**Kick-off: six-axis industrial arm, 10 kg payload**

Small machine shops and the integrators who serve them want one arm that loads lathes and mills, moves parts between stations and can be ordered from our catalogue. We need a floor-standing six-axis arm, at 1,000 a year.

**Work**
- Payload is 10 kg, with its centre up to 75 mm in front of the tool face, in any pose.
- Reach is 1,440 mm from the waist axis to the wrist centre.
- The waist turns through at least 300°. The tool tilts at least 100° either way from the forearm's line.
- Waist, shoulder and elbow reach at least 150°/s, and the three wrist axes at least 220°/s.
- Repeatability is ±0.1 mm at full reach.

**Site**
- The foot bolts to a pedestal with a top 450 mm square. The rest may overhang.
- The arm weighs at most 200 kg, since customers set it up with a small shop crane.
- It works beside machine tools, in coolant mist and fine swarf. Aim for IP54.
- Drives and controller stand in our separate cabinet, which supplies 220 V AC to the motors. The arm must unplug from it.
- Tools fit the ISO 9409-1-50-4-M6 interface.

**Safety and upkeep**
- No axis may drop when power fails.
- The arm must know its position after a weekend without mains.
- If the control fails and the waist, shoulder or elbow runs past its range at full speed with full load, the structure must survive without help from a brake. Damage that a fitter can put right on site is acceptable.

**Our means**
We have machining, sheet-metal, gear-cutting and assembly shops. Regular suppliers cover forgings, plastics and rubber, extrusions, electronics, castings of all kinds, springs, heat treatment, coatings, motors, gearing and bearings.

## Design

## What 10 kg at full stretch asks of each joint

I split the reach into 140 mm from waist to shoulder, a 650 mm upper arm, and a forearm whose roll axis lies 160 mm above the elbow and runs 630 mm to the wrist centre. Stretched out, that gives 140 + 650 + √(630² + 160²) = 1,440 mm. The tool face lies 115 mm beyond the wrist centre, so the load's centre is 190 mm from the bend axis.

For the first sums I take 13.5 kg for the elbow with its drives, 9 kg for the forearm and 3 kg for the wrist. The upper arm adds about 6 kg·m about the shoulder.

| Axis | Static need, worst pose | Rated / peak, N·m | Speed |
|---|---|---|---|
| J1 waist | no gravity on a level floor | 370 / 1,110 | 184°/s |
| J2 shoulder | 9.81 × (10×1.485 + 3×1.33 + 9×1.07 + 13.5×0.71 + 6) ≈ 430 N·m | 530 / 1,500 | 171°/s |
| J3 elbow | 9.81 × (10×0.835 + 3×0.68 + 9×0.42 + 13.5×0.06) ≈ 147 N·m | 155 / 460 | 222°/s |
| J4 roll | 98.1 × 0.19 + 1 for the wrist ≈ 20 N·m | 39 / 98 | 248°/s |
| J5 bend | the same 20 N·m | 21 / 44 | 270°/s |
| J6 turn | none with the load on its axis; this drive alone would hold 10 kg at 11 / 98.1 = 0.11 m off it | 11 / 33 | 332°/s |

J3 and J5 are the tight joints. On these masses both hold the load by only about 5%, which estimates can't prove, and a heavier forearm or a longer gripper uses up the margin.

## Where motors and cables go

| Choice | Taken | Alternative, and why it loses |
|---|---|---|
| Waist | hollow reducer, motor 104 mm to one side, cables up the middle | A motor on the axis needs no extra gears. The harness must then wind round the outside: 330° at the skirt's 152 mm radius takes about 0.9 m of slack. |
| Upper arm | one-sided | A fork has to straddle the shoulder drum with its motor and cap, about 270 mm. The offset arm carries only 35.5 kg × 9.81 × 0.132 m ≈ 46 N·m of twist, and about 20 more with the tool bent sideways. |
| Shoulder gravity | motor alone | A balancer relieves J2, but 430 of 530 N·m is already within the rating. |
| J6 motor | in the forearm, by belt and mitre gears | In the wrist it needs neither, but its leads must then bend with J5, through up to 230°. |

With J6 driven this way, no cable crosses the bend axis. In return, bending J5 also turns J6, and the controller has to cancel that.

## Six drives

All six motors are bought 3,000 rpm servos with spring-applied brakes and absolute encoders.

- **J1:** a 26-tooth pinion drives a 78-tooth gear on a 32.54:1 cycloidal reducer, so 3,000 × 6 / (3 × 32.54) = 184°/s.
- **J2 and J3:** the motor lies on the joint axis and drives a cycloidal reducer, 105:1 and 81:1. The reducers' own bearings carry the overhung arm.
- **J4:** a motor on the axis would block the cables. It hangs 52 mm below and drives a hollow 50:1 strain-wave unit by belt.
- **J5 and J6:** each has a belt and a 50:1 strain-wave unit. A ball bearing in the far fork prong supports the wrist with 0.25 mm of float each way, so only the J5 unit locates it sideways.

The screwed joints hold by friction. At J1, nine M10 on a 60 mm radius need 1,110 / (9 × 0.06 × 0.12) = 17 kN each. At J2, six M14 need about 50 kN each at peak torque, or 440 MPa in their 115 mm² stress area. Class 12.9 yields at about 1,080 MPa, which leaves the screws a reserve. Washers spread that load on the aluminium hub to 50,000 / 427 mm² ≈ 117 MPa, but A356-T6 yields from about 165 MPa, or 70 kN. Before release, work out a tightening torque whose scatter stays between 50 and 70 kN.

The J1 gears are hardened and not ground on the teeth. Each is thinned by 0.12 mm, which leaves 0.24 / (2 tan 20°) = 0.33 mm of radial room for distortion and centre error. The price is lost motion: 0.24 / 78 / 32.54 × 1,555 mm ≈ 0.15 mm at the tool face.

## Iron below the shoulder, aluminium beyond it

Mass below J2 costs that motor nothing, so base and turret are iron. The castings beyond it are aluminium. At 1,000 a year, sand casting makes these hollow links with their bosses and cable ways in one piece. It asks for draft, cores that can be held, and metal to machine at every seat. Turret, elbow and wrist each get a reamed datum hole beside their first seat, so that later set-ups locate from machined faces.

| Pieces | Material | Process |
|---|---|---|
| Base | cast iron | sand cast, milled |
| Turret | ductile iron | sand cast, milled |
| Upper arm, elbow, forearm, wrist body | aluminium A356, T6 | sand cast, milled |
| Covers, caps, dome | ABS V0 | injection moulded |
| Flat gaskets | foam | die cut |
| Stepped turret gasket | foam | die cut flat, bent in place |
| Motor plates, panel, retainer, thrust plate, straps | mild steel S235 | laser cut |
| Pinion, centre gear | 16MnCr5 | turned, hobbed, case-hardened |
| Waist tube, roll ring, trunnion, bearing sleeve, tool hub and flange | steel C45 | turned |
| Cross shaft, J6 shaft | 42CrMo4 | turned, journals ground |
| Waist liner, roll tube | acetal | turned |
| Bumpers, cable bushes | NBR | die cut |
| Saddle bushes | NBR | moulded |

## Catching an overrun

Travel is limited in software, with cushioned stops just beyond it on J1, J2 and J3. The main stops are rubber blocks on soft steel pins. The pins are meant to bend before a casting breaks, but the strength of the castings round them has still to be worked out. They have threaded ends so that they can be drawn. At J1 the peak torque puts 1,110 / 0.1465 = 7.6 kN on a single 20 mm pin. Bought polyurethane buffers meet the arm leaning back and the elbow opening, but can't absorb a full-speed crash.

## Cables that twist and flex

The cables climb through a 49 mm acetal liner at J1. There 380 mm of them take 165° each way, or 434° per metre, so I specify cable good for 445°. At J4, 430 mm take 180°, or 419° per metre.

Two sleeved loops pass the shoulder and the elbow outside. The elbow loop is the tighter, at an estimated 46 mm bend radius. Its thickest cable is 7.5 mm across and must be a grade for six diameters, 45 mm. With 1 mm between estimate and limit, measure the loop through all of J3's travel, and lengthen it if it bends tighter.

Three harnesses part at plug pairs behind the arm's lower hatch and under the elbow dome. The rear panel has one power and one signal connector. A lithium battery behind an outside lid keeps the encoders' turn counts.

## Building and servicing it

1. Fit the waist tube and locating pin to the base. Lower the turret with its J1 reducer and V-ring over them, and screw the carrier from below.
2. Fit the J2 drive, then the upper arm.
3. Lay the waist harness through the empty motor bay, then fit the J1 motor.
4. Add the elbow with its drives, then the forearm with its wrist.
5. Plug in and fit the wrist motors, then their belts. Only the J6 encoder is plugged in after its motor is in place. Slotted plates give 1.5 mm of travel each way for tension.
6. Close the covers on their gaskets.

A 5 mm gauge pin through matching holes or flutes zeroes each axis. Four M12 threads in the foot take lifting eyes. At the yearly battery change, open the M10 plug on the base's near side: it lets out any coolant that has passed the V-ring.

## Against the brief

| Target | Verdict |
|---|---|
| 10 kg, centre 75 mm out | To be tested. On estimated masses it holds, with J3 at 147 of 155 N·m and J5 at 20 of 21 N·m, which is too close to claim before the links are weighed. If they come out heavier, J3 needs a stronger motor and J5 a larger reducer |
| Reach 1,440 mm | Met: 1,440 mm |
| Waist 300°, tilt ±100° | Met: 330°, ±115° |
| 150°/s and 220°/s | Met: slowest are J2 at 171°/s and J4 at 248°/s |
| ±0.1 mm | To be tested. Approached from both sides, the J1 gears alone take about ±0.07 mm. Add up the lost motion of all six drives first; if it passes the limit, the J1 teeth must be ground and thinned less |
| 450 mm pedestal top | Met: foot 398 mm |
| 200 kg | Met: 173 kg |
| IP54 | To be tested. Covers and hatches have gaskets. The 2 mm gap between base and turret alone would let in the 1 mm wire that IP5X must keep out, and coolant could reach the 220 V wiring in the base. So a rubber V-ring on the J1 reducer's flange rubs on a ledge in the base. It fills the 213 − 205 = 8 mm of height between turret and ledge, which leaves no gap, at the price of some drag and a wearing part. The 5 mm gauge pin hole through the base's wall opens outside the V-ring's lip, and with two more like it drains the ledge |
| Separate 220 V cabinet, unplugs | Met: two connectors |
| ISO 9409-1-50-4-M6 | Met: four M6 on a 50 mm circle, 63 mm flange, 31.5 mm centring bore, 6 mm pin hole |
| No drop without power | Brake on every motor; holding to be tested |
| Position kept without mains | Met by battery: 72 h × 0.5 mA = 36 mAh, and each of its two cells holds about 2,400 mAh. It is changed yearly with the encoders powered |
| 1,000 a year | Processes chosen for it; not costed |
| Unbraked overrun | Missed on all three axes, by most at the J2 and J3 buffers. Estimates for the rubber blocks with their pins: J1 absorbs 325 J of about 380 J needed, J2 183 of 260 J, J3 63 of 80 J, with the load's centre 75 mm out and the motors' rotors counted. All to be tested |

The stops are the main compromise. At the rubber blocks the brakes must take about 15 to 30% of a full-speed crash, and the blocks and pins are then replaced. The buffers at the other ends of J2 and J3 hold only 5.9 and 3.8 cm³ of polyurethane. A like crash would put 260 / 5.9 = 44 and 80 / 3.8 = 21 J into each cm³, far more than it can absorb, so there the brakes must do most of the stopping.

A runaway arm could therefore break a casting. Before release, both ends of all three axes need crushable metal absorbers in place of the blocks and buffers, each for the whole crash plus the work of gravity and of a motor that still drives; check that their stroke leaves the waist its 300° and the arm its full reach. The absorbers aren't in the model yet: it still has the blocks and buffers.

design.py (build123d, millimetres) builds the pieces and their assembly, and ends with product, the parts list, where each made piece names the folder of its shop programs. Its other words: bodies: what moves as one, the first standing still; joins: how the copies of a body hold; joints: a tree, each at 0 in the pose drawn; couples: gears, screws, belts and cables; order: each copy with the way it comes from, and how far; show: about six seconds of the product at work; stands: false if it is held, hung or bolted down; mounted: what a wall, door or bench holds; yearly: how many are made in a year; spec: the ratings, loads, sizes and flows of such a product; drives: what moves each axis; tools: tool points with their payload; harnesses: wires and cables with their ends, holds and runs, cut to length. Part 1 of 4:

FILE: design.py
"""Six-axis industrial arm: 10 kg payload, 1,440 mm reach."""
import functools
import math
from typing import NamedTuple

from build123d import *


# ---------------------------------------------------------------- axes and pose
SHOULDER_X, SHOULDER_Z = 140, 500  # J2 from J1 and from the floor
ARM_LENGTH = 650  # J2 to J3
ROLL_Z = 160  # J3 to J4
WRIST_X = 630  # along J4 to J5
TOOL_X = 115  # J5 to the tool face
ARM_LEAN, FOREARM_DIP, WRIST_BEND = 37.5, 31, 59  # back from upright, below level, down from the forearm
J1_RANGE, J2_RANGE, J3_RANGE = (-165, 165), (-70, 95), (-85, 75)  # the controller's; at zero the arm is upright and the forearm level
OVERRUN, J3_OVERRUN = 1.5, 2  # past a range to its rubber: 3 mm or more at each lug. J3's stop is solid at 83, and the wrist clears the shoulder to 84.5

# Each link's frame: x along the link, y along its pitch axis. Base and turret stand in the product's frame.
ARM = Pos(SHOULDER_X, 0, SHOULDER_Z) * Rot(0, -90 - ARM_LEAN, 0)
ELBOW = Pos((ARM * Pos(ARM_LENGTH, 0, 0)).position) * Rot(0, FOREARM_DIP, 0)
FOREARM = ELBOW * Pos(0, 0, ROLL_Z)
WRIST = FOREARM * Pos(WRIST_X, 0, 0) * Rot(0, WRIST_BEND, 0)

# ---------------------------------------------------------------- standards
PITCH = {3: 0.5, 4: 0.7, 5: 0.8, 6: 1, 8: 1.25, 10: 1.5, 12: 1.75, 14: 2}
TAP_DRILL = {3: 2.5, 4: 3.3, 5: 4.2, 6: 5, 8: 6.8, 10: 8.5, 12: 10.2, 14: 12}
CLEARANCE = {3: 3.4, 4: 4.5, 5: 5.5, 6: 6.6, 8: 9, 10: 11, 14: 15.5}
CAP_HEAD = {3: (5.5, 2.5), 4: (7, 3), 5: (8.5, 4), 6: (10, 5), 8: (13, 6), 10: (16, 8), 14: (21, 12)}  # ISO 4762: head, key
WASHERS = {4: (4.3, 9, 0.8), 5: (5.3, 10, 1), 6: (6.4, 11, 1.6), 10: (10.5, 20, 2), 14: (15, 28, 2.5)}  # ISO 7089, M6 ISO 7092: bore, outside, thickness
DRAFT = 1.5
SLOPE = math.tan(math.radians(DRAFT))
FIT = 0.04  # off the diameter of a pilot
PRESS, BOND = 0.01, 0.03  # a bearing's inner ring is tight on its ground journal; a bonded outer ring has play
STACK = 0.1  # a trapped flange is so much thinner than its recess, so that the screwed faces seat
RUN = 0.05  # between the fixed and the turning part of a bought unit
LEAD_IN = 0.5
COVER_WALL = 3
GASKET, GASKET_SET, STOP_WALL = 1.5, 1, 1  # foam as cut, and squeezed down to the cover's stops
THICK_GASKET, THICK_SET, THICK_STOP = 6, 4, 2.5  # the same on a face that is left as cast
RING_TERMINAL = 1.2  # with its toothed washer
DOWEL, DOWEL_LENGTH = 4, 8  # ISO 2338, half in each piece
PULL_THREADS = {8: (5, 8), 12: (6, 12), 20: (10, 18)}  # ISO 8733 pins: the thread in the end, and its depth
PIN_PRESS = 0.03  # the stop pins' holes are reamed so much under size
SET_SCREW = (4, 4)  # ISO 4026
ZERO_PIN = 5  # to zero an axis, a gauge pin is put through the holes, or laid in the flutes, of its two links
UPWARD, DOWNWARD = (Align.CENTER, Align.CENTER, Align.MIN), (Align.CENTER, Align.CENTER, Align.MAX)


# ---------------------------------------------------------------- work planes, named by the way they face
def up(x, y, z):
    return Plane((x, y, z), (1, 0, 0), (0, 0, 1))


def down(x, y, z):
    return Plane((x, y, z), (1, 0, 0), (0, 0, -1))


def near(x, y, z):
    return Plane((x, y, z), (1, 0, 0), (0, -1, 0))


def far(x, y, z):
    return Plane((x, y, z), (1, 0, 0), (0, 1, 0))


def front(x, y, z):
    return Plane((x, y, z), (0, 1, 0), (1, 0, 0))


def rear(x, y, z):
    return Plane((x, y, z), (0, -1, 0), (-1, 0, 0))


def polar(radius, angle, centre=(0, 0)):
    return centre[0] + radius * math.cos(math.radians(angle)), centre[1] + radius * math.sin(math.radians(angle))


def on_drum(centre, radius, angle, y):
    """Tangent to a drum that lies along y; its own x runs along the drum."""
    (x, z), (nx, nz) = polar(radius, angle, centre), polar(1, angle)
    return Plane((x, y, z), (0, 1, 0), (nx, 0, nz))


def clocked(plane, angle):
    return Plane(plane.location * Rot(0, 0, angle))


def flipped(plane):
    return Plane(plane.origin, plane.x_dir, -plane.z_dir)


def on_rim(radius, angle, z):
    """Tangent to a rim round z."""
    return Plane((*polar(radius, angle), z), (0, 0, 1), (*polar(1, angle), 0))


def ring(circle, count, start=0):
    return [polar(circle / 2, start + 360 * k / count) for k in range(count)]


def corners(u, v, centre=(0, 0)):
    return [(centre[0] + a * u, centre[1] + b * v) for a, b in ((1, 1), (-1, 1), (-1, -1), (1, -1))]


CENTRE = [(0, 0)]


# ---------------------------------------------------------------- features
class Holes(NamedTuple):
    """Like holes that go into a face. kind: plain, tapped, reamed or sunk."""
    face: Plane
    spots: list
    d: float
    depth: float
    kind: str = "plain"
    through: bool = True
    above: float = 0  # a curved or sloping wall may stand so far over the face

    @property
    def drilled(self):
        """How deep the drill's full diameter goes."""
        return self.depth + (0 if self.through else math.ceil(2 * PITCH[self.d]) if self.kind == "tapped" else 0.6 * (self.kind == "reamed"))

    @property
    def pointed(self):
        """It is drawn with the cone of a 118 degree drill."""
        return not self.through and self.kind in ("plain", "reamed")

    @property
    def places(self):
        return [self.face.location * Pos(u, v) for u, v in self.spots]


class Screws(NamedTuple):
    """Like screws whose heads bear on a face, through a grip, into tapped holes."""
    face: Plane
    spots: list
    size: int
    length: float
    grip: float

    @property
    def places(self):
        return [self.face.location * Pos(u, v) for u, v in self.spots]

    def clear(self):
        return Holes(self.face, self.spots, CLEARANCE[self.size], self.grip)

    def tapped(self, through=0):
        depth = through or math.ceil(self.length - self.grip + 2 * PITCH[self.size])
        return Holes(self.face.offset(-self.grip), self.spots, self.size, depth, "tapped", bool(through))


class Seat(NamedTuple):
    """A stepped bore in a machined face: (diameter, depth) of each step. Steps in fits locate something, and have a lead-in."""
    face: Plane
    steps: list
    fits: tuple = ()

    def floor(self, step):
        return self.face.offset(-self.steps[step][1])


class Key(NamedTuple):
    """DIN 6885 A. It lies on the +x side of its shaft."""
    width: float
    length: float
    sunk: float  # in the shaft
    way: float  # in the hub

    @property
    def shape(self):
        return wrap([(way * (self.length - self.width) / 2, 0, self.width / 2) for way in (-1, 1)])

    def seat(self, shaft, z):
        return Plane((shaft / 2 - self.sunk, 0, z), (0, 0, 1), (1, 0, 0))


KEY_6, KEY_5, KEY_3 = Key(6, 22, 3.5, 2.8), Key(5, 12, 3, 2.3), Key(3, 10, 1.8, 1.4)


def earth_screws(face, spots=CENTRE):
    return Screws(face.offset(RING_TERMINAL), spots, 5, 10, RING_TERMINAL)


def dowel_hole(face, spots, through=0):
    return Holes(face, spots, DOWEL, through or DOWEL_LENGTH / 2 + 1, "reamed", bool(through))


def datum_hole(face, spots):
    """Reamed with a seat. The later fixtures take the casting by that seat's face and pilot, and clock it by a diamond pin in this hole."""
    return Holes(face, spots, 6, 8, "reamed", False)


def zero_hole(face, through=0):
    return Holes(face, CENTRE, ZERO_PIN, through or 5, "reamed", bool(through), 2)


def cutter(profile):
    """The room that a turning tool of this profile clears, about z."""
    return Solid.revolve(Face(Wire.make_polygon([(r, 0, z) for r, z in profile])), 360, Axis.Z)


def drill(*groups):
    tools = []
    for holes in groups:
        pilot = TAP_DRILL[holes.d] if holes.kind == "tapped" else holes.d - 0.2 * (holes.kind == "reamed")
        tip = [(pilot / 2, -holes.depth), (pilot / 2, -holes.drilled)] if holes.drilled > holes.depth else []
        tool = cutter([(0, holes.above), (holes.d / 2, holes.above), (holes.d / 2, -holes.depth), *tip, (0, -holes.drilled - 0.3 * pilot * holes.pointed)])
        tools += [place * tool for place in holes.places]
    add(tools, mode=Mode.SUBTRACT)


def bore(*seats):
    tools = []
    for seat in seats:
        points, top = [(0, 0)], 0
        for d, depth in seat.steps:
            mouth = [(d / 2 + LEAD_IN, -top), (d / 2, -top - LEAD_IN)] if d in seat.fits else [(d / 2, -top)]
            points, top = points + mouth + [(d / 2, -depth)], depth
        tools.append(seat.face.location * cutter(points + [(0, -top)]))
    add(tools, mode=Mode.SUBTRACT)


def outline(points):
    """A flat face through (u, v) corners; a third number rounds that corner."""
    face = Face(Wire.make_polygon([(p[0], p[1], 0) for p in points]))
    for u, v, radius in (p for p in points if len(p) == 3):
        face = face.fillet_2d(radius, [face.vertices().sort_by_distance((u, v, 0))[0]])
    return face if face.normal_at().Z > 0 else -face


def chamfered(profile):
    """A turned profile of (radius, z) corners; a third number chamfers that corner."""
    points = []
    for k, p in enumerate(profile):
        if len(p) == 2:
            points.append(p)
            continue
        for q in (profile[k - 1], profile[(k + 1) % len(profile)]):
            share = p[2] / math.dist(p[:2], q[:2])
            points.append((p[0] + (q[0] - p[0]) * share, p[1] + (q[1] - p[1]) * share))
    return points


def turn(profile, plane=Plane.XY, mode=Mode.ADD):
    """Revolves a profile about the plane's normal."""
    section = Face(Wire.make_polygon([plane.from_local_coords((r, 0, z)) for r, z in chamfered(profile)]))
    revolve(section, Axis(plane.origin, plane.z_dir), mode=mode)


def tube(inner, outer, z0, z1):
    return [(inner / 2, z0), (outer / 2, z0), (outer / 2, z1), (inner / 2, z1)]


def wrap(circles, grow=0):
    """The face inside a band drawn anticlockwise round (u, v, radius) circles."""
    circles = [(u, v, r + grow) for u, v, r in circles]
    pairs = list(zip(circles, circles[1:] + circles[:1]))
    normals = [math.degrees(math.atan2(b[1] - a[1], b[0] - a[0]) - math.acos((a[2] - b[2]) / math.dist(a[:2], b[:2]))) for a, b in pairs]
    edges = []
    for k, (a, b) in enumerate(pairs):
        start, sweep = normals[k - 1], (normals[k] - normals[k - 1]) % 360
        edges.append(Edge.make_three_point_arc(*(polar(a[2], start + sweep * share, a) for share in (0, 0.5, 1))))
        edges.append(Edge.make_line(polar(a[2], normals[k], a), polar(b[2], normals[k], b)))
    return Face(Wire(edges))


def sections(rows, wall=0):
    """Sections across x from rows of (x, half width, bottom, top, lower radius, upper radius), drafted from y = 0."""
    faces = []
    for x, half, bottom, top, lower, upper in rows:
        half, bottom, top, lower, upper = half - wall, bottom + wall, top - wall, lower - wall, upper - wall
        side = [(half, bottom + half * SLOPE, lower), (half, top - half * SLOPE, upper)]
        faces.append(front(x, 0, 0) * outline([(0, bottom), *side, (0, top), *((-u, v, r) for u, v, r in side[::-1])]))
    return faces


def posts(places, radius, height, slope=-SLOPE, mode=Mode.ADD):
    """Drafted round bosses or pockets that rise from their places."""
    with Locations(*places):
        Cone(radius, radius + height * slope, height, align=UPWARD, mode=mode)


def slab(points, near_half, far_half, edge):
    """A side profile drawn out both ways from y = 0 with draft, its outer edges rounded."""
    with BuildPart() as body:
        for way, half in ((-1, near_half), (1, far_half)):
            face = Plane.XZ * outline(points)
            extrude(face if way < 0 else -face, half, taper=DRAFT)
        sides = body.faces().sort_by(Axis.Y)
        fillet(sides[0].edges() + sides[-1].edges(), edge)
    return body.part


# ---------------------------------------------------------------- bought drives
class Servo(NamedTuple):
    """The flange face is z = 0, and the shaft points to +z."""
    frame: float
    length: float
    pilot: float
    pilot_height: float
    circle: float
    screw: int
    flange: float
    shaft: float
    shaft_length: float
    key: Key
    key_at: float
    grams: int

    @property
    def spots(self):
        return ring(self.circle, 4, 45)

    @property
    def stator_end(self):
        return -round(0.6 * self.length)

    @property
    def brake_end(self):
        return -round(0.84 * self.length)

    @property
    def sockets(self):
        """Mouths of the power and the encoder socket: toward the encoder on the large frame, sideways on the others."""
        if self.frame > 100:
            return [Plane((self.frame / 2 + 12, y, self.brake_end - 8), (1, 0, 0), (0, 0, -1)) for y in (-10, 12)]
        return [Plane((self.frame / 2 + 3, self.frame / 4 - 2, self.stator_end + z), (0, 0, 1), (1, 0, 0)) for z in ((37, 19) if self.frame > 60 else (27, 9))]

    def screws(self, plane, length):
        return Screws(flipped(plane.offset(-self.flange)), self.spots, self.screw, length, self.flange)


SERVO_130 = Servo(130, 165, 110, 5, 145, 8, 12, 22, 55, KEY_6, 22, 7800)
SERVO_750 = Servo(80, 135, 70, 3, 90, 5, 8, 19, 35, KEY_6, 22, 2900)
SERVO_400 = Servo(60, 108, 50, 3, 70, 4, 7, 14, 30, KEY_5, 22, 1500)
SERVO_200 = Servo(60, 96, 50, 3, 70, 4, 7, 14, 30, KEY_5, 22, 1150)
SERVO_100 = Servo(40, 104, 30, 2.5, 46, 3, 5, 8, 25, KEY_3, 16, 620)
HUB_FROM = 8  # a keyed hub stops on the shaft's shoulder


class Reducer(NamedTuple):
    """The input side of the case's flange is z = 0, and the output looks to +z."""
    flange: float
    thick: float
    pilot: float
    back: float
    body: float
    front: float
    output: float
    face: float
    spots: list  # of the case's screws
    screw: int
    output_spots: list
    output_screw: int
    output_depth: float

    @property
    def output_holes(self):
        return Holes(up(0, 0, self.face), self.output_spots, self.output_screw, self.output_depth, "tapped", False)


J1_UNIT = Reducer(222, 24, 0, 0, 182, 70, 150, 76, ring(204, 8, 22.5), 10, ring(120, 9), 10, 22)
J2_UNIT = Reducer(183, 22, 150, 12, 150, 50, 125, 58, ring(168, 16), 8, corners(30, 32) + [(0, 36), (0, -36)], 14, 26)
J3_UNIT = Reducer(133, 20, 110, 10, 110, 44, 94, 52, ring(123, 16, 11.25), 5, corners(20, 28) + [(0, 31), (0, -31)], 10, 20)
J4_UNIT = Reducer(110, 25, 88, 10, 93, 29, 85, 44, ring(102, 12, 15), 4, ring(77, 16, 11.25), 4, 8)
WRIST_UNIT = Reducer(79, 10, 48, 3, 63, 31, 38, 34, ring(71, 6), 4, ring(27, 6, 30), 5, 10)
WRIST_DOWEL = ring(27, 1, 180)  # between two of its output screws
O_CORD, O_GROOVE = 2, (1.6, 2.8)  # depth, width: squeezed by a fifth

# ---------------------------------------------------------------- base
FOOT_HALF, FOOT_THICK, FOOT_CORNER, FOOT_BAY, FOOT_BAY_DEPTH = 199, 22, 50, 108, 24
ANCHOR, ANCHOR_SPREAD = 152, 21
CONE_FOOT, CONE_TOP, BASE_HEIGHT, BASE_WALL = 163, 133, 211, 9  # radii, height, wall
DECK_UNDER, DECK_TOP = 126, 150
BOX_REAR, BOX_HALF, BOX_TOP, BOX_WALL, BOX_RIM = -283, 109, 190, 8, 17
CONE_BLEND, BOX_BLEND, FOOT_EDGE = 8, 5, 1.5  # the cone into box and foot, the box into the foot, and the foot's fettled edge
BOX_Z = (FOOT_THICK + BOX_TOP) / 2
J1_CASE = down(0, 0, 222)
J1_TUBE_BORE, J1_TUBE, J1_TUBE_FLANGE, J1_TUBE_TOP = 54, 60, 69, 274
BASE_SEAT = Seat(up(0, 0, DECK_TOP), [(J1_UNIT.output, 4), (J1_TUBE_FLANGE + 1, 8), (J1_TUBE, DECK_TOP - DECK_UNDER)], (J1_UNIT.output, J1_TUBE))
DECK_PAD = 200  # machined on both sides
V_RING = (J1_UNIT.flange, 6.5, 8)  # it closes the waist, on the reducer's flange: shaft, height, fitted width
WAIST_LEDGE, LEDGE_THICK = Seat(up(0, 0, BASE_HEIGHT), [(251, 6), (J1_UNIT.flange + 4, 20)]), 8  # the V-ring's lip runs on the first step
ANCHOR_HOLES = Holes(up(0, 0, FOOT_THICK), corners(ANCHOR + ANCHOR_SPREAD, ANCHOR - ANCHOR_SPREAD) + corners(ANCHOR - ANCHOR_SPREAD, ANCHOR + ANCHOR_SPREAD), 18, FOOT_THICK)  # for M16 anchors
LIFTING_HOLES = Holes(up(0, 0, FOOT_THICK), corners(ANCHOR, ANCHOR), 12, FOOT_THICK, "tapped")  # for four DIN 580 eye bolts; with J1 at 45 degrees the slings clear the shoulder
FOOT_DOWELS = Holes(down(0, 0, 0), ring(380, 2, 45), 10, 12, "reamed", False)
J1_CRANKS, J1_CRANK_BORE = ring(116, 3, 60), 20  # they are open in the carrier's face
CRANK_SEALS = Holes(BASE_SEAT.floor(0), J1_CRANKS, J1_CRANK_BORE + 2 + 2 * O_CORD, O_GROOVE[0], "sunk", False)  # an O-ring round each
J1_DOWEL, J1_DOWEL_SHANK, J1_DOWEL_LAND, J1_DOWEL_TAPER = (10, 10), (6, 9), 2.5, 6  # diamond pin DIN 6321 C: it clocks the crank bores over their O-rings, and the pilot alone centres the carrier
J1_DOWEL_ANGLE, J1_DOWEL_SOCKET = 20, 16  # the pin is pressed in to its shoulder with its lands along the screws' circle; the depth of the carrier's hole
J1_DOWEL_HOLE = Holes(BASE_SEAT.floor(0), ring(120, 1, J1_DOWEL_ANGLE), J1_DOWEL_SHANK[0] - PRESS, J1_DOWEL_SHANK[1] + 1, "reamed", False)  # under size, so that the n6 shank can't turn
SEAL_RAMP, SEAL_RAMP_RISE = 5, 1.4  # 15 degrees: in the carrier's mouth for the tube's O-ring, and on the tube's end for the lip seal
J1_OUTPUT_SCREWS = Screws(down(0, 0, DECK_UNDER), J1_UNIT.output_spots, 10, 35, 20)
BRACKET_SHEET, BRACKET_WIDTH, BRACKET_FOOT, BRACKET_DROP, BRACKET_TONGUE = 3, 30, 28, 52, 46
BRACKET = down(-74, 0, DECK_UNDER)
LINER_BORE, LINER_FLANGE, LINER_THICK = 49, 88, 4
LINER_SCREWS = Screws(down(0, 0, DECK_UNDER - LINER_THICK), ring(76, 3), 4, 10, LINER_THICK)
BASE_EARTH = earth_screws(rear(1 - CONE_FOOT, 36, 144), [(-24, 0), (0, 0), (24, 0)])
LABEL_SIZE, LABEL_SHEET = (86, 76), 0.8
BOX_DRAFT = 1.2
LABEL = Plane(near(-217, -BOX_HALF, FOOT_THICK).location * Rot(-BOX_DRAFT, 0, 0) * Pos(0, 82))
LABEL_RIVETS = Holes(LABEL, corners(38, 33), 3, 11)


def bracket_screws(foot):
    return Screws(foot.offset(BRACKET_SHEET), [(-8, -8), (-8, 8)], 5, 10, BRACKET_SHEET)


def cone_radius(z):
    return CONE_FOOT + (CONE_TOP - CONE_FOOT) * (z - FOOT_THICK) / (BASE_HEIGHT - FOOT_THICK)


PLUG, PLUG_LENGTH, PLUG_COLLAR = 10, 10, (15, 3)  # grease plugs; those in the arm's hubs have a collar
DRAIN_Z = (DECK_UNDER + DECK_TOP) / 2  # J1's old grease leaves by a crank bore and through the deck
BASE_PLUGS = [(on_rim(cone_radius(DRAIN_Z), 60, DRAIN_Z), 85), (on_rim(cone_radius(DECK_TOP + 2), 300, DECK_TOP + 2), 18)]  # face, length of the passage; the second empties the room above the deck
DRAIN_WELL = Holes(CRANK_SEALS.face, J1_CRANKS[:1], 12, 13, through=False)

# The connector panel and what it carries, in the panel's own plane
PANEL_SIZE, PANEL_SHEET = (212, 166), 4
PANEL_SPACER = (5.3, 8, THICK_SET)
BOX_FACE = rear(BOX_REAR, 0, BOX_Z)
PANEL = BOX_FACE.offset(PANEL_SPACER[2])
PANEL_SCREWS = Screws(PANEL.offset(PANEL_SHEET), corners(99, 76) + [(0, 76), (0, -76)], 5, 16, PANEL_SHEET + PANEL_SPACER[2])
POWER_SOCKET, SIGNAL_SOCKET = (-45, -24), (-45, 36)
SOCKET_CUTOUT, SOCKET_FLANGE, SOCKET_HEIGHT, INSERT_DEPTH = (66, 36), (93, 43, 4), 29, 12  # Han 10 B bulkhead housing
SOCKET_SPOTS = corners(41.5, 16)
SOCKET_SCREWS = Screws(up(0, 0, PANEL_SHEET + SOCKET_FLANGE[2]), [(u + a, v + b) for a, b in (POWER_SOCKET, SIGNAL_SOCKET) for u, v in SOCKET_SPOTS], 4, 8, SOCKET_FLANGE[2])
BOARD_SIZE, BOARD_THICK, BOARD_AT, STANDOFF = (76, 76), 1.6, (48, 24), 10
BOARD_SPOTS = corners(33, 33)
BOARD = down(*BOARD_AT, PANEL_SHEET - STANDOFF)
BOARD_SCREWS = Screws(BOARD.offset(BOARD_THICK), BOARD_SPOTS, 3, 6, BOARD_THICK)
BATTERY_SIZE, BATTERY_AT, BATTERY_FLANGE = (56, 32, 20), (52, -42), (76, 40, 3)  # its lid opens from outside
BATTERY = up(*BATTERY_AT, PANEL_SHEET)
BATTERY_SCREWS = Screws(BATTERY.offset(BATTERY_FLANGE[2]), [(-34, 0), (34, 0)], 3, 6, BATTERY_FLANGE[2])
STUD_SPOTS = [(-20, -57), (-8, 6)]  # for the earth, and for the screen of the cabinet's signal cable
EARTH_STUDS = [down(*spot, PANEL_SHEET) for spot in STUD_SPOTS]

# ---------------------------------------------------------------- bumpers and glands
BUMPER_THICK, STRAP_SHEET = 12, 2  # rubber of 90 Shore A
J2_BUFFER_SIZE, J3_BUFFER_SIZE, BUFFER_HEIGHT, BUFFER_STUD = 25, 20, 12, (6, 8)  # they stop the arm leaning back and the elbow opening
GLAND_PLATE, GLAND_PLATE_THICK, GLAND_BOSS, GLAND_BOSS_HEIGHT, GLAND_PILOT = 94, 6, 68, 9, 60
GLAND_THREAD, GLAND_PITCH, GLAND_LENGTH = 40, 1.5, 36  # M40 x 1.5
GLAND_SPOTS = ring(82, 4)
LOOP, CUFF = 32, 16  # across the harness's loose sleeve, which is gathered over so much, from the middle of each bush
BUNDLE, BUSH_THICK, BUSH_SQUEEZE = 21, 10, 1.2  # in each gland and saddle a slit rubber bush grips sleeve and cables
GLAND_CAGE, GLAND_CAGE_Z = 36, 22  # the bush's room under the gland's nut, between two shoulders
BUSH_FLANGE, BUSH_FLANGE_SET = (52, 39, 4), 3  # the saddle squeezes it against the arm's wall, where it shuts the tunnel


class Bumper(NamedTuple):
    """A rubber block on soft steel pins, kept on by a strap. In a crash the pins bend before a casting breaks; they are drawn by their threads and renewed."""
    pad: Plane
    size: tuple
    pin: tuple  # diameter, length
    spots: list
    strap: tuple
    wall: float = 0  # the pins' holes go through so much, or are blind
    tail: float = 0  # the block reaches so much further to -x

    def shape(self, radius):
        return pad(self.size[0] + self.tail, self.size[1], radius, (-self.tail / 2, 0))

    @property
    def holes(self):
        return Holes(self.pad, self.spots, self.pin[0] - PIN_PRESS, self.wall or self.pin[1] - BUMPER_THICK + 1, "reamed", bool(self.wall))

    @property
    def pull_hole(self):
        return Holes(up(0, 0, BUMPER_THICK), CENTRE, *PULL_THREADS[self.pin[0]], "tapped", False)

    @property
    def screws(self):
        return Screws(self.pad.offset(BUMPER_THICK + STRAP_SHEET), self.spots, self.pull_hole.d, round(1.6 * self.pull_hole.d), STRAP_SHEET)


def buffer_hole(seat):
    return Screws(seat, CENTRE, *BUFFER_STUD, 0).tapped()


def flank(angle, offset, radii, centre=(0, 0)):
    """Corners of a lug's face that lies parallel to a radius, and so far anticlockwise of it."""
    return [polar(radius, angle + math.degrees(math.asin(offset / radius)), centre) for radius in radii]


def gland_screws(seat):
    return Screws(seat.face.offset(GLAND_PLATE_THICK), GLAND_SPOTS, 4, 12, GLAND_PLATE_THICK)


J1_BUMPER = Bumper(up(-150.5, 0, BOX_TOP + 8), (30, 44), (20, 45), CENTRE, (20, 20), tail=28)
J1_PIN_RELIEF, J1_PIN_BOSS = Holes(J1_BUMPER.pad, CENTRE, 27, 6, "sunk", False), 24  # room for the pin to bend; the radius of the iron round its foot
DOG_RADII, DOG_FOOT, J1_ZERO_Z = (138, 155), BOX_TOP + 9, 205  # the turret's dog hangs beside the cone
BASE_ZERO, DOG_ZERO = zero_hole(front(cone_radius(J1_ZERO_Z), 0, J1_ZERO_Z), BASE_WALL + 1), zero_hole(front(DOG_RADII[1], 0, J1_ZERO_Z), DOG_RADII[1] - DOG_RADII[0])
WAIST_DRAINS = [Holes(on_rim(cone_radius(J1_ZERO_Z), angle, J1_ZERO_Z), CENTRE, ZERO_PIN, BASE_WALL + 1, above=2) for angle in (90, 270)]  # with the gauge pin's hole they drain the V-ring's ledge

# ---------------------------------------------------------------- turret
SHOULDER = (SHOULDER_X, SHOULDER_Z)
TURRET_HALF, TURRET_WALL, TURRET_REAR, TURRET_EDGE = 84, 8, -188, 14
SKIRT_Z, SKIRT_FOOT, SKIRT_RADIUS, SKIRT_BELLY, TURRET_FLOOR = 213, 136, 152, 241, 272
SKIRT = [(0, SKIRT_Z), (SKIRT_FOOT, SKIRT_Z), (SKIRT_RADIUS, 231, 8), (SKIRT_RADIUS, 255, 12), (127, 266, 12), (112, 315, 100), (78, 400), (0, 400)]
SKIRT_ROOM = [(0, TURRET_FLOOR), (114, TURRET_FLOOR), (103, 313), (70, 394), (0, 394)]
TURRET_SIDE = [(-112, 238, 20), (92, 250, 20), (114, 325, 60), (208, 438, 20), (92, 587, 20), (18, 512, 20), (TURRET_REAR, 512, 20), (TURRET_REAR, 310, 20)]
TURRET_ROOM = [(-34, TURRET_FLOOR), (88, TURRET_FLOOR), (105, 330), (175, 414), (100, 560), (78, 558), (26, 505), (26, 474), (-12, 474), (-12, 530), (-179, 530), (-179, 322), (-171, 314), (-34, 314)]
COVER_SEAM = [(-200, 360), (-160, 360), (-40, 490), (11, 490)]
COVER_TOP, COVER_FRONT, COVER_CORNER, COVER_EDGE, COVER_SEAT = 506, 8, 15, 8, 4
TURRET_BOSS, COVER_BOSS_DEPTH = 8, 48  # radius of the screws' bosses; the cover's run down into the motor's deck, which feeds them
GUSSET_LEG, GUSSET_THICK = 32, 8  # on the side wall, from the foot of each cover boss to the thick of the deck
SEAM_SLOPE, SEAM_BEND = math.atan2(COVER_SEAM[2][1] - COVER_SEAM[1][1], COVER_SEAM[2][0] - COVER_SEAM[1][0]), THICK_GASKET  # radians; the gasket's inner radius at both ends of the slope
DRUM_RADIUS, DRUM_NEAR, DRUM_FAR, DRUM_CAP_DEPTH = 101, -86, 138, 48
LUG_RELIEF, LUG_RELIEF_Y, LUG_LEDGE = 136, -52, 494  # room round the drum for the arm's lug, down to the ledge that carries its buffer
GLAND_RECESS = [(-78, 280, 8), (28, 280, 8), (74, 322, 20), (60, 420, 20), (-110, 420, 20), (-110, 315, 20)]
RECESS_BLEND = 6
GEAR_MODULE, PINION_TEETH, WHEEL_TEETH, GEAR_WIDTH, GEAR_Z, BACKLASH = 2, 26, 78, 14, 232, 0.12  # each gear is thinned so much: room for 0.33 of quench distortion and centre error
PINION_HUB, WHEEL_BORE, WHEEL_WEB, WHEEL_RIM = 40, 76, 8, 132
PINION_WASHER = (9, 28, 3)  # DIN 440
J1_MOTOR = down(-GEAR_MODULE * (PINION_TEETH + WHEEL_TEETH) / 2, 0, 318)
J1_MOTOR_PAD = 116
J1_MOTOR_SEAT = Seat(flipped(J1_MOTOR), [(SERVO_130.pilot, SERVO_130.pilot_height + O_GROOVE[0]), (62, 89)], (SERVO_130.pilot,))
WAIST_BEARING, WAIST_SEAL = (70, 90, 10), (J1_TUBE, 75, 8)  # 6814; bore, outside, width
WAIST_RACE, WAIST_O_RING = WAIST_BEARING[1], 180  # the O-ring lies inside the circle of the case's screws
WAIST_FLOAT = 0.5  # over the upper bearing: the lower one locates the sun sleeve
WAIST_SEAT = Seat(down(0, 0, SKIRT_Z), [(J1_UNIT.flange, 9), (WAIST_O_RING + 2 * O_CORD, 9 + O_GROOVE[0]), (168, 35), (WAIST_RACE, 45 + WAIST_FLOAT), (82, 47), (WAIST_SEAL[1], 55), (64, TURRET_FLOOR - SKIRT_Z)], (J1_UNIT.flange, WAIST_RACE, WAIST_SEAL[1]))
J2_SEAL = (35, 50, 8)
SHOULDER_SEAT = Seat(near(SHOULDER_X, DRUM_NEAR, SHOULDER_Z), [(J2_UNIT.flange + 1, 34), (J2_UNIT.pilot, 48), (130, 60), (J2_SEAL[1], 69), (40, 80)], (J2_UNIT.pilot, J2_SEAL[1]))
J2_CASE = SHOULDER_SEAT.floor(0)
WAIST_DATUM = datum_hole(WAIST_SEAT.floor(0), ring(204, 1))  # in solid iron, opposite the pinion's well
SHOULDER_DATUM = datum_hole(J2_CASE, ring(168, 1, 191.25))
J2_MOTOR = clocked(near(SHOULDER_X, 0, SHOULDER_Z), 225)
J2_MOTOR_PAD = 164
J2_MOTOR_SEAT = Seat(flipped(J2_MOTOR), [(SERVO_130.pilot, 6)], (SERVO_130.pilot,))
TURRET_GLAND = Seat(clocked(near(-26, -95, 332), 45), [(GLAND_PILOT, 20)], (GLAND_PILOT,))
DRUM_END = far(SHOULDER_X, DRUM_FAR, SHOULDER_Z)
J2_BUMPER_ANGLE = -22
J2_BUMPER = Bumper(clocked(on_drum(SHOULDER, 112, J2_BUMPER_ANGLE, -66), 90), (44, 38), (12, 30), ring(15, 2, 90), (26, 28), 21)
J2_BUFFER = Plane(Pos(SHOULDER_X - 116, LUG_RELIEF_Y, LUG_LEDGE) * Rot(DRAFT, 0, 0) * Pos(0, -16))
J1_CASE_SCREWS = Screws(J1_CASE.offset(J1_UNIT.thick), J1_UNIT.spots, J1_UNIT.screw, 40, J1_UNIT.thick)
J2_CASE_SCREWS = Screws(J2_CASE.offset(J2_UNIT.thick), J2_UNIT.spots, J2_UNIT.screw, 35, J2_UNIT.thick)
J1_MOTOR_SCREWS, J2_MOTOR_SCREWS = SERVO_130.screws(J1_MOTOR, 25), SERVO_130.screws(J2_MOTOR, 25)
WHEEL_SCREWS = Screws(up(0, 0, WHEEL_WEB), ring(96, 6), 5, 16, WHEEL_WEB)
DRUM_CAP_SCREWS = Screws(DRUM_END.offset(GASKET_SET + COVER_SEAT), ring(2 * DRUM_RADIUS - 14, 4, -10), 5, 12, GASKET_SET + COVER_SEAT)
DRUM_RIBS = [DRUM_FAR - y for y in (SHOULDER_SEAT.floor(-1).origin.Y, TURRET_HALF - TURRET_WALL)]  # the cap's bosses run on to the motor's wall, or to the side wall where the drum is open
TURRET_COVER_SCREWS = [Screws(up(x, 0, z + THICK_SET + COVER_SEAT), [(0, -y), (0, y)], 5, 16, THICK_SET + COVER_SEAT) for x, y, z in ((-177, 73, COVER_SEAM[0][1]), (0, 52, COVER_SEAM[-1][1]))]
TURRET_EARTH = earth_screws(up(-5, -34, COVER_SEAM[-1][1]))
TURRET_PLUGS = [(on_drum(SHOULDER, DRUM_RADIUS, 101, -31), 40), *((on_rim(SKIRT_RADIUS, angle, SKIRT_BELLY), 72) for angle in (90, 135))]  # J2's passage runs between two case screws

# ---------------------------------------------------------------- upper arm; z is its rear side
ARM_INNER, ARM_OUTER, ARM_WALL, ARM_SKIN, ARM_CHAMFER = -88, -176, 7, 10, 10
SHOULDER_HUB, ELBOW_HUB = 100, 72  # radii
ARM_REAR = [(-30, 102), (50, 117), (150, 119), (250, 117), (350, 112), (450, 103), (550, 90)]
ARM_FRONT = [(560, -51), (500, -35), (440, -26), (375, -23), (300, -26), (236, -33), (180, -45), (106, -67)]
HUB_ARCS = (150, 290), (-108, 78)  # where the flanks leave the hubs
POCKET_FLOOR, POCKET_DRAFT, SCREW_FLOOR = -135, 5, -133
ARM_KNEE, ARM_THINNING = 548, 0.15  # from here the outer face falls toward the elbow
SHOULDER_POCKET = [(0, 2, 78), (85, 46, 32), (45, 52, 44)]
ELBOW_POCKET = [(ARM_LENGTH, 0, 56), (577, 28, 24)]
ARM_GROOVE = [(0, (163, 43), (517, 37), 28, 67), (5, (205, 46), (475, 42), 41, 52)]  # at its rim and its floor: depth, both points, z of both edges half way
ARM_PADS = Holes(near(0, ARM_OUTER - 1.5, 0), [(165, 76), (165, 17), (505, 67), (505, 10)], 6, 10, "tapped", False)
PAD_BOSS = (8, 5)  # radius, height: inside the arm it keeps each pad's hole blind
ARM_SEATS = [Seat(far(x, ARM_INNER, 0), [(unit.body + 6, 16), (unit.output, 22)], (unit.output,)) for x, unit in ((0, J2_UNIT), (ARM_LENGTH, J3_UNIT))]
HUB_GRIP = ARM_SEATS[0].floor(1).origin.Y - SCREW_FLOOR
J2_OUTPUT_SCREWS = Screws(near(0, SCREW_FLOOR - WASHERS[14][2], 0), J2_UNIT.output_spots, 14, 45, HUB_GRIP + WASHERS[14][2])
J3_OUTPUT_SCREWS = Screws(near(ARM_LENGTH, SCREW_FLOOR - WASHERS[10][2], 0), J3_UNIT.output_spots, 10, 40, HUB_GRIP + WASHERS[10][2])
HUB_SEALS = [Holes(seat.floor(1), unit.output_spots, d + 2 * O_CORD, O_GROOVE[0], "sunk", False) for seat, unit, d in zip(ARM_SEATS, (J2_UNIT, J3_UNIT), (16, 11))]  # an O-ring round each screw
J2_CRANK, J3_CRANK, CRANK_BORE = 38, 32, 12  # a plug's passage meets the carrier's open crank bore
ARM_PLUGS = [(near(x, POCKET_FLOOR, 0), HUB_GRIP + SCREW_FLOOR - POCKET_FLOOR) for x in (-J2_CRANK, ARM_LENGTH - J3_CRANK)]
ARM_EARTH = earth_screws(far(225, ARM_OUTER + ARM_SKIN + 8, 40), [(0, 28), (0, -28)])
SADDLE_SIZE, SADDLE_SPOTS = (74, LOOP + 8, BUSH_THICK), [(0, -31), (0, 31)]
SADDLES = [(131, 45), (539, 32)]
SADDLE_SCREWS = [Screws(near(x, ARM_OUTER, z), SADDLE_SPOTS, 5, 20, ARM_SKIN) for x, z in SADDLES]
HATCH_SIZE, HATCH_WINDOW, HATCH_SHEET, HATCH_SUNK = (104, 104), (80, 80), 1.5, 5
HATCHES = [far(x, ARM_INNER - HATCH_SUNK, z) for x, z in ((205, 40), (450, 38))]
HATCH_SPOTS = corners(45, 45)
HATCH_SCREWS = [Screws(hatch.offset(GASKET_SET + HATCH_SHEET), HATCH_SPOTS, 4, 10, GASKET_SET + HATCH_SHEET) for hatch in HATCHES]
HATCH_FRAME, HATCH_SPACER = 8, (4.3, 7, GASKET_SET)
ARM_BRIDGE, PLUG_BAR = near(305, -140, 27), (215, -146, 40)  # for a cable tie; the plug pairs are tied to the bar, behind the lower hatch

# ---------------------------------------------------------------- elbow housing and dome
ELBOW_ROWS = [(-117, 50, 81, 152, 12, 30), (-56, 63, 85, 233, 22, 49), (8, 68, 86, 252, 34, 58), (72, 67, 90, 240, 48, 61), (133, 57, 103, 217, 54, 54)]
ELBOW_WALL = 7
ELBOW_NECK = [(10, -56, 58, 42, 60, 18), (45, -60, 72, 42, 60, 22), (80, -64, 98, 45, 61, 30), (110, -70, 122, 52, 61, 44), (140, -80, 128, 60, 61, 52)]  # z, rear, front, near, far, front corners
NECK_CORNER = 16
ELBOW_DRUM, ELBOW_FAR, ELBOW_CAP_DEPTH = 76, 116, 20
NOSE_X, NOSE_RADIUS, BULKHEAD_X = 139, 59, 86
DOME_SLOPE = 50
DOME_DROP = 7  # the dome's inside ends so much lower at its steep back, which keeps the wall even
SPLIT = Plane(Pos(-94, 0, 116) * Rot(0, -DOME_SLOPE, 0))  # the dome's seat
HULL_TAIL = Plane(SPLIT.location * Pos(-26, 0) * Rot(0, 100, 0))
DOME_GASKET, DOME_SET = 3, 2  # as cut and as squeezed
DOME_SCREWS = Screws(SPLIT.offset(DOME_SET + COVER_SEAT), [(-16, -34), (-16, 34), (162, -22), (162, 22)], 4, 14, DOME_SET + COVER_SEAT)
DOME_RIB, DOME_RIB_SIZE = near(22, DOME_SCREWS.spots[-1][1], 242), (6, 70)  # radius, length: under the crown it feeds both upper bosses from the near side
ACCESSORY_PADS = [Holes(up(x, 0, z), [(0, -y), (0, y)], 6, 7, "tapped", False) for x, y, z in ((50, 36, 252), (97, 22, 238))]
NECK_BOSS = Holes(near(2, -58, 83), CENTRE, 6, 10, "tapped", False)
J3_SEAL, J4_SEAL = (30, 42, 7), (J4_UNIT.output, J4_UNIT.flange, 10)
ELBOW_SEAT = Seat(near(0, DRUM_NEAR, 0), [(J3_UNIT.flange + 1, 28), (J3_UNIT.pilot, 39), (96, 49), (J3_SEAL[1], 57), (34, 66)], (J3_UNIT.pilot, J3_SEAL[1]))
J3_CASE = ELBOW_SEAT.floor(0)
ELBOW_DATUM = datum_hole(J3_CASE, ring(123, 1, 90))
J3_MOTOR = clocked(near(0, -16, 0), 90)
J3_MOTOR_PAD = 106
J3_MOTOR_SEAT = Seat(flipped(J3_MOTOR), [(SERVO_750.pilot, 4)], (SERVO_750.pilot,))
NOSE_SEAT = Seat(front(NOSE_X, 0, ROLL_Z), [(J4_UNIT.flange, 41), (J4_UNIT.pilot + 2, NOSE_X - BULKHEAD_X)], (J4_UNIT.flange,))
J4_CASE = NOSE_SEAT.floor(0)
ELBOW_GLAND = Seat(near(15, -75, 169), [(GLAND_PILOT, 26)], (GLAND_PILOT,))
ELBOW_END = far(0, ELBOW_FAR, 0)
J3_BUMPER_ANGLE, J3_BUFFER_ANGLE = 52, 200
J3_BUMPER = Bumper(on_drum((0, 0), ELBOW_DRUM + 4, J3_BUMPER_ANGLE, -66), (38, 26), (8, 24), [(-10, 0), (1, 0)], (34, 12), 14)  # the pins stand to one side, where a key passes the hull
BUFFER_RIB = [polar(ELBOW_DRUM - 4, J3_BUFFER_ANGLE), (*polar(103, J3_BUFFER_ANGLE), 3), (*polar(103, J3_BUFFER_ANGLE - 10), 8), polar(ELBOW_DRUM - 4, J3_BUFFER_ANGLE - 28)]
J3_BUFFER = Plane(Rot(0, -J3_BUFFER_ANGLE, 0) * Pos(88, 0, 0) * Rot(DRAFT, 0, 0) * Pos(0, -68))
ELBOW_BRACKET = clocked(up(-103, 0, 100), 180)  # it holds the wrist's harness on the axis of J4, far behind the reducer
ELBOW_EARTH = earth_screws(ELBOW_BRACKET, [(-20, 24), (-20, -24)])
J3_CASE_SCREWS = Screws(J3_CASE.offset(J3_UNIT.thick), J3_UNIT.spots, J3_UNIT.screw, 30, J3_UNIT.thick)
J4_CASE_SCREWS = Screws(J4_CASE.offset(J4_UNIT.thick), J4_UNIT.spots, J4_UNIT.screw, 35, J4_UNIT.thick)
J3_MOTOR_SCREWS = SERVO_750.screws(J3_MOTOR, 16)
ELBOW_CAP_SCREWS = Screws(ELBOW_END.offset(GASKET_SET + COVER_SEAT), ring(2 * ELBOW_DRUM - 14, 4, 20), 4, 12, GASKET_SET + COVER_SEAT)
CAP_BOSS, CAP_BOSS_DEPTH, CAP_RIBS = 7, 20, 3  # radius, depth; three bosses run on as ribs to the motor's wall, which feeds them, and the fourth faces the open neck
J3_PLUG_ANGLE, J3_PLUG_Y, J3_PLUG_BOSS, J3_PLUG_RISE = 22.5, -41.5, 13, 4
ELBOW_PLUGS = [(on_drum((0, 0), ELBOW_DRUM + J3_PLUG_RISE, J3_PLUG_ANGLE, J3_PLUG_Y), 36)]
FLUTE_LENGTH, J4_FLUTE = 10, [(NOSE_RADIUS + 0.5, 0)]
NOSE_FLUTE = Holes(NOSE_SEAT.face, J4_FLUTE, ZERO_PIN, FLUTE_LENGTH)

# ---------------------------------------------------------------- the upper arm's lugs: each meets a bumper and a buffer squarely, and clears their pads
LUG_HEIGHT, J2_LUG_RADIUS, J3_LUG_RADIUS, ELBOW_AXIS = 34, 128, 98, (ARM_LENGTH, 0)
J2_AHEAD, J2_BACK = J2_BUMPER_ANGLE - 90 + J2_RANGE[1] + OVERRUN, 90 + J2_RANGE[0] - OVERRUN  # where the arm sees each stop when it meets it

J3_FOLDED, J3_OPEN = J3_BUMPER_ANGLE - 90 - J3_RANGE[1] - J3_OVERRUN, J3_BUFFER_ANGLE - 90 - J3_RANGE[0] + J3_OVERRUN
SHOULDER_LUG = [*flank(J2_AHEAD, J2_BUMPER.size[0] / 2, (116, J2_LUG_RADIUS)), polar(J2_LUG_RADIUS + 1, 2),
                *flank(J2_BACK, SHOULDER_Z - LUG_LEDGE - BUFFER_HEIGHT, (J2_LUG_RADIUS, 104)), polar(104, 7), polar(116, 5.5)]  # its heel stays off the pad while the pins bend
ELBOW_LUG = [*flank(J3_OPEN, BUFFER_HEIGHT, (79, J3_LUG_RADIUS), ELBOW_AXIS), polar(J3_LUG_RADIUS, J3_FOLDED - 16, ELBOW_AXIS),
             *flank(J3_FOLDED, -J3_BUMPER.size[1] / 2, (93, 83), ELBOW_AXIS), polar(83, J3_FOLDED - 16, ELBOW_AXIS)]
LUG_HEEL = ELBOW_LUG[1:4] + flank(J3_FOLDED, -J3_BUMPER.size[1] / 2, [ELBOW_HUB - 4], ELBOW_AXIS)  # the elbow's lug overhangs the flank, and runs out into it
ZERO_Y, J2_ZERO_ANGLE, J3_ZERO_ANGLE = -64, 11, 215
ARM_ZEROS = [zero_hole(on_drum((0, 0), J2_LUG_RADIUS, J2_ZERO_ANGLE, ZERO_Y), 25), zero_hole(on_drum(ELBOW_AXIS, J3_LUG_RADIUS, J3_ZERO_ANGLE, ZERO_Y), 20)]
DRUM_ZERO, ELBOW_ZERO = zero_hole(on_drum(SHOULDER, DRUM_RADIUS, J2_ZERO_ANGLE + 90, ZERO_Y), 10), zero_hole(on_drum((0, 0), ELBOW_DRUM, J3_ZERO_ANGLE + 90, ZERO_Y), 10)

# ---------------------------------------------------------------- belt stages, HTD 5M
BELT_PITCH, BELT_WIDTH, BELT_BACK, PITCH_LINE = 5, 9, 1.6, 0.57
PULLEY_FLANGE, PULLEY_WIDTH, PULLEY_SPACER = 2, 14, (10.1, 13.5, 2)
GROOVE_DEPTH, GROOVE_ROOT, GROOVE_MOUTH, TOOTH_TIP = 2.2, 1.6, 1.8, 0.48  # depth, and three radii
PLATE_SHEET = 5


class Pulley(NamedTuple):
    """One flange, at z = 0; the two pulleys of a belt face opposite ways. The key drives it, and the set screw keeps it in its place."""
    teeth: int
    bore: float
    key: Key

    @property
    def radius(self):
        return round(self.teeth * BELT_PITCH / math.tau - PITCH_LINE, 2)

    @property
    def set_hole(self):
        return Holes(on_rim(self.radius, 90, (PULLEY_FLANGE + PULLEY_WIDTH) / 2), CENTRE, SET_SCREW[0], self.radius - self.bore / 2 + 1, "tapped")

    @property
    def set_place(self):
        return self.set_hole.face.offset(self.bore / 2 + SET_SCREW[1] - self.radius).location


J4_DRIVER, J4_DRIVEN = Pulley(22, SERVO_400.shaft, KEY_5), Pulley(32, 35, KEY_3)
J5_DRIVER, PULLEY_24, J6_DRIVEN = Pulley(18, SERVO_200.shaft, KEY_5), Pulley(24, SERVO_100.shaft, KEY_3), Pulley(26, 10, KEY_3)
J4_CENTRES = 52
J4_MOTOR = front(55, 0, ROLL_Z - J4_CENTRES)
J4_PULLEY = rear(BULKHEAD_X - 1, 0, ROLL_Z)
EAR_Y, EAR_THICK, BELT_TRAVEL = 38, 10, 1.5  # a motor plate slides so far each way, to tension its belt
J4_PLATE_SCREWS = Screws(rear(J4_MOTOR.origin.X - WASHERS[5][2], 0, ROLL_Z), [(-EAR_Y, 0), (EAR_Y, 0)], 5, 16, PLATE_SHEET + WASHERS[5][2])
EAR_HOLES = J4_PLATE_SCREWS.tapped(EAR_THICK)
J4_LIFT, J4_DRAW = 9.5, 20  # the motor is lifted and drawn back so far, and then leaves through the dome's opening
RELIEF_WIDTH, RELIEF_DROP, RELIEF_DEPTH = 74, 36, 1.5  # milled into the bulkhead, from the J4 axis down, behind the motor's shaft, pulley and belt

# ---------------------------------------------------------------- J4 ring and forearm
RING_X, RING_DIAMETER, RING_THICK, RING_RECESS, RING_SPIGOT = NOSE_X + 1, 116, 17, 2, 60
J4_TUBE_BORE, J4_TUBE, J4_TUBE_FLANGE, J4_HOLLOW = 22, 27, 34, 29
RING_SCREWS = Screws(up(0, 0, 11), J4_UNIT.output_spots, J4_UNIT.output_screw, 16, 11 - RING_RECESS)
ROOT_X, ROOT_THICK, NECK_RADIUS, FOREARM_WALL = RING_X + RING_THICK, 12, 39, 6
ROOT = [(0, ROOT_X), (RING_DIAMETER / 2, ROOT_X), (RING_DIAMETER / 2, ROOT_X + 16, 4), (NECK_RADIUS + 2, ROOT_X + 34, 25), (NECK_RADIUS, 260), (NECK_RADIUS, 372), (0, 372)]
NECK_RIBS = [(45, 8, 5), (25, 39, 8)]  # half width, half height, edge
ROOT_SEAT = Seat(rear(ROOT_X, 0, 0), [(RING_SPIGOT, ROOT_THICK)], (RING_SPIGOT,))
ROOT_SCREWS = Screws(front(ROOT_X + ROOT_THICK + WASHERS[6][2], 0, 0), ring(100, 6, 30), 6, 25, ROOT_THICK + WASHERS[6][2])
ROOT_HOLES = Holes(flipped(front(ROOT_X, 0, 0)), ROOT_SCREWS.spots, CLEARANCE[ROOT_SCREWS.size], ROOT_THICK)
ROOT_DOWEL = dowel_hole(ROOT_HOLES.face, ring(100, 1))
SCALLOP, SCALLOP_CIRCLE, SCALLOP_LENGTH = 40, 128, 24  # they seat the screws' heads
FORK_HALF, FORK_RADIUS, FORK_GAP, FORK_ROOT, FORK_RIM, BAY_FLOOR = 63, 56, 83, 547, 10, 50
FLARE_ROWS = [(335, 37, -37, 37, 34, 34), (365, 43, -41, 41, 35, 35), (395, 53, -47, 47, 31, 31), (425, 59, -53, 53, 22, 22),
              (455, 61, -56, 56, 14, 14), (485, 61, -58, 58, 10, 10), (515, 61, -58.5, 58.5, 8, 8), (FORK_ROOT, 61, -58.5, 58.5, 8, 8)]
OVAL = [(WRIST_X, 0, FORK_RADIUS), (520, FORK_RADIUS - 400, 400), (443, 0, 50), (520, 400 - FORK_RADIUS, 400)]  # of the side covers
OVAL_CROWN = [(WRIST_X, 0, 41), (540, 41 - 300, 300), (452, 0, 31), (540, 300 - 41, 300)]
WRIST_COVER_SKIRT, WRIST_COVER_DEPTH = 9, 22
MOTOR_WINDOW = (407, 540, 33)  # from, to, half height: the motors pass with their plugs on, and stay 3 from the cast walls
WINDOW_STEP = (478, 36)  # up to here it is so high, over the J6 motor
FOREARM_EARTH = earth_screws(near(445, -BAY_FLOOR, -29))  # on a tab in the window
WRIST_COVER_SPOTS = [(WRIST_X + 51, 0)] + [(x, way * z) for x, z in ((601, 51), (502, 50.5), (428, 42.5)) for way in (1, -1)]
FORK_SIDES = [near(0, -FORK_HALF, 0), far(0, FORK_HALF, 0)]
WRIST_COVER_SCREWS = [Screws(side.offset(GASKET_SET + COVER_SEAT), WRIST_COVER_SPOTS, 4, 12, GASKET_SET + COVER_SEAT) for side in FORK_SIDES]
J5_MOTOR, J6_MOTOR = Plane((505, -BAY_FLOOR, 0), (-1, 0, 0), (0, -1, 0)), Plane((453, BAY_FLOOR, 12), (-1, 0, 0), (0, 1, 0))
PLATE_SIZE, PLATE_SPOTS = (60, 85), corners(17, 37.5)
PLATE_SCREWS = [Screws(side(J5_MOTOR.origin.X, way * (BAY_FLOOR + PLATE_SHEET + WASHERS[4][2]), 0), PLATE_SPOTS, 4, 14, PLATE_SHEET + WASHERS[4][2]) for side, way in ((near, -1), (far, 1))]
FORK_BEARING, SHAFT_BEARING = (55, 68, 7), (10, 22, 6)  # 6711, 6900
PRONG = BAY_FLOOR - FORK_GAP / 2
FLOAT = 0.25  # of the fork's bearing, each way: the J5 unit locates the wrist
J5_SEAT = Seat(near(WRIST_X, -BAY_FLOOR, 0), [(WRIST_UNIT.body, PRONG)], (WRIST_UNIT.body,))
FORK_BEARING_SEAT = Seat(far(WRIST_X, BAY_FLOOR, 0), [(FORK_BEARING[1], FORK_BEARING[2] + 2 * FLOAT), (64, PRONG)], (FORK_BEARING[1],))
J5_CASE = far(WRIST_X, -BAY_FLOOR - WRIST_UNIT.thick, 0)
J5_CASE_SCREWS = Screws(flipped(J5_CASE), WRIST_UNIT.spots, 4, 18, WRIST_UNIT.thick)
RETAINER, RETAINER_SHEET = (64, 89), 2
RETAINER_SCREWS = Screws(FORK_BEARING_SEAT.face.offset(RETAINER_SHEET), ring(79, 4), 4, 10, RETAINER_SHEET)
J5_PULLEY, J6_PULLEY = near(WRIST_X, -64, 0), far(WRIST_X, 58, 0)
TIE_BAR, TIE_SPAN = 8, 24  # two bars are cast across a link, and the bridge between them takes a cable tie
TURRET_BRIDGE, FOREARM_BRIDGE = clocked(near(17, 0, 428), 90), near(372, 0, -11.5)

# ---------------------------------------------------------------- wrist
WRIST_RADIUS, WRIST_HALF, WRIST_NOSE, GEAR_ROOM = 38, 38, 61, 37
WRIST_DRIVE_SEAT = Seat(near(0, -WRIST_HALF, 0), [(WRIST_UNIT.body + 3, 10), (WRIST_UNIT.output, 12)], (WRIST_UNIT.output,))
TRUNNION_SEAT = Seat(far(0, WRIST_HALF, 0), [(GEAR_ROOM, 60)], (GEAR_ROOM,))
WRIST_NOSE_SEAT = Seat(front(WRIST_NOSE, 0, 0), [(WRIST_UNIT.pilot, 9 + STACK), (GEAR_ROOM - 1 + 2 * O_GROOVE[1], 9 + O_GROOVE[0]), (GEAR_ROOM - 1, WRIST_NOSE)], (WRIST_UNIT.pilot, GEAR_ROOM - 1))
WRIST_WEB, THRUST_PLATE, THRUST_SHEET = 4, GEAR_ROOM - 0.4, 2  # a steel plate spreads the screws' load over the web
J5_OUTPUT_SCREWS = Screws(TRUNNION_SEAT.floor(0).offset(THRUST_SHEET), WRIST_UNIT.output_spots, WRIST_UNIT.output_screw, 12, THRUST_SHEET + WRIST_WEB)
WEB_HOLES = [Holes(TRUNNION_SEAT.floor(0), J5_OUTPUT_SCREWS.spots, CLEARANCE[J5_OUTPUT_SCREWS.size], WRIST_WEB), dowel_hole(TRUNNION_SEAT.floor(0), WRIST_DOWEL, WRIST_WEB)]
WRIST_PLUGS = [(on_drum((0, 0), WRIST_RADIUS + 2, angle, 0), 24) for angle in (90, 270)]  # grease in and out
J5_ZERO_X, J5_ZERO_Z = polar(FORK_RADIUS - FORK_RIM / 2, 18)  # under the near cover's gasket
FORK_ZERO, WRIST_ZERO = zero_hole(near(WRIST_X + J5_ZERO_X, -FORK_HALF, J5_ZERO_Z), FORK_HALF - FORK_GAP / 2), zero_hole(near(J5_ZERO_X, -36, J5_ZERO_Z))
J6_CASE = WRIST_NOSE_SEAT.face
J6_CASE_SCREWS = Screws(J6_CASE.offset(WRIST_UNIT.thick), WRIST_UNIT.spots, 4, 18, WRIST_UNIT.thick)
TRUNNION_SCREWS = Screws(far(0, BAY_FLOOR, 0), ring(46, 6, 30), 4, 20, BAY_FLOOR - WRIST_HALF)
WRIST_DATUM = datum_hole(TRUNNION_SEAT.face, ring(50, 1, 180))  # under the trunnion's flange
MITRE_MODULE, MITRE_TEETH, MITRE_FACE, MITRE_NOSE, MITRE_BACK, MITRE_HUB = 1.5, 20, 6, 12, 26, 22  # from the cones' apex
CROSS_AXIS, TOOL_AXIS = far(0, 0, 0), front(0, 0, 0)
MITRE_BACKLASH, MITRE_SHIM = 0.04, (10.1, 13, 1)  # each gear is thinned so much; the shim behind it is picked from 0.8 to 1.2, for 0.06 to 0.12 in the mesh
INNER_BEARING, CROSS_BEARING, TOOL_BEARING = MITRE_BACK + MITRE_SHIM[2], 50, 51.5  # where each begins along its shaft
SLEEVE_FLANGE, SLEEVE_FACE = 52, 58  # the J6 cartridge's flange stands over its bearing, so that the J6 unit touches neither ring
BEARING_GAP = 0.3  # under the second bearing's outer ring: it stops on the shaft's shoulder, and is bonded without preload
SLEEVE_PULLERS = Holes(up(0, 0, SLEEVE_FACE), ring(29, 2), 4, 6, "tapped", False)  # two screws draw the J6 cartridge
DRIVE_END, DRIVE_END_TO, FLAT = 8, 76, 0.7  # of the J6 shaft, in the wave generator's D-shaped bore
SHAFT_SEAL, TRUNNION_O_RING_Y = (14, 20, 4), 33  # a lip seal in each cartridge, and an O-ring round it, close the gear room
CASE_PORTS = [Holes(on_rim(WRIST_UNIT.body / 2, angle, 21), CENTRE, SET_SCREW[0], SET_SCREW[1] + 1, "tapped", False) for angle in range(30, 360, 60)]  # plugged flush, round the J6 unit
FLANGE_DIAMETER, FLANGE_PILOT, FLANGE_CIRCLE = 62.98, 31.5, 50  # ISO 9409-1-50-4-M6: 63 h8 and 31.5 H7
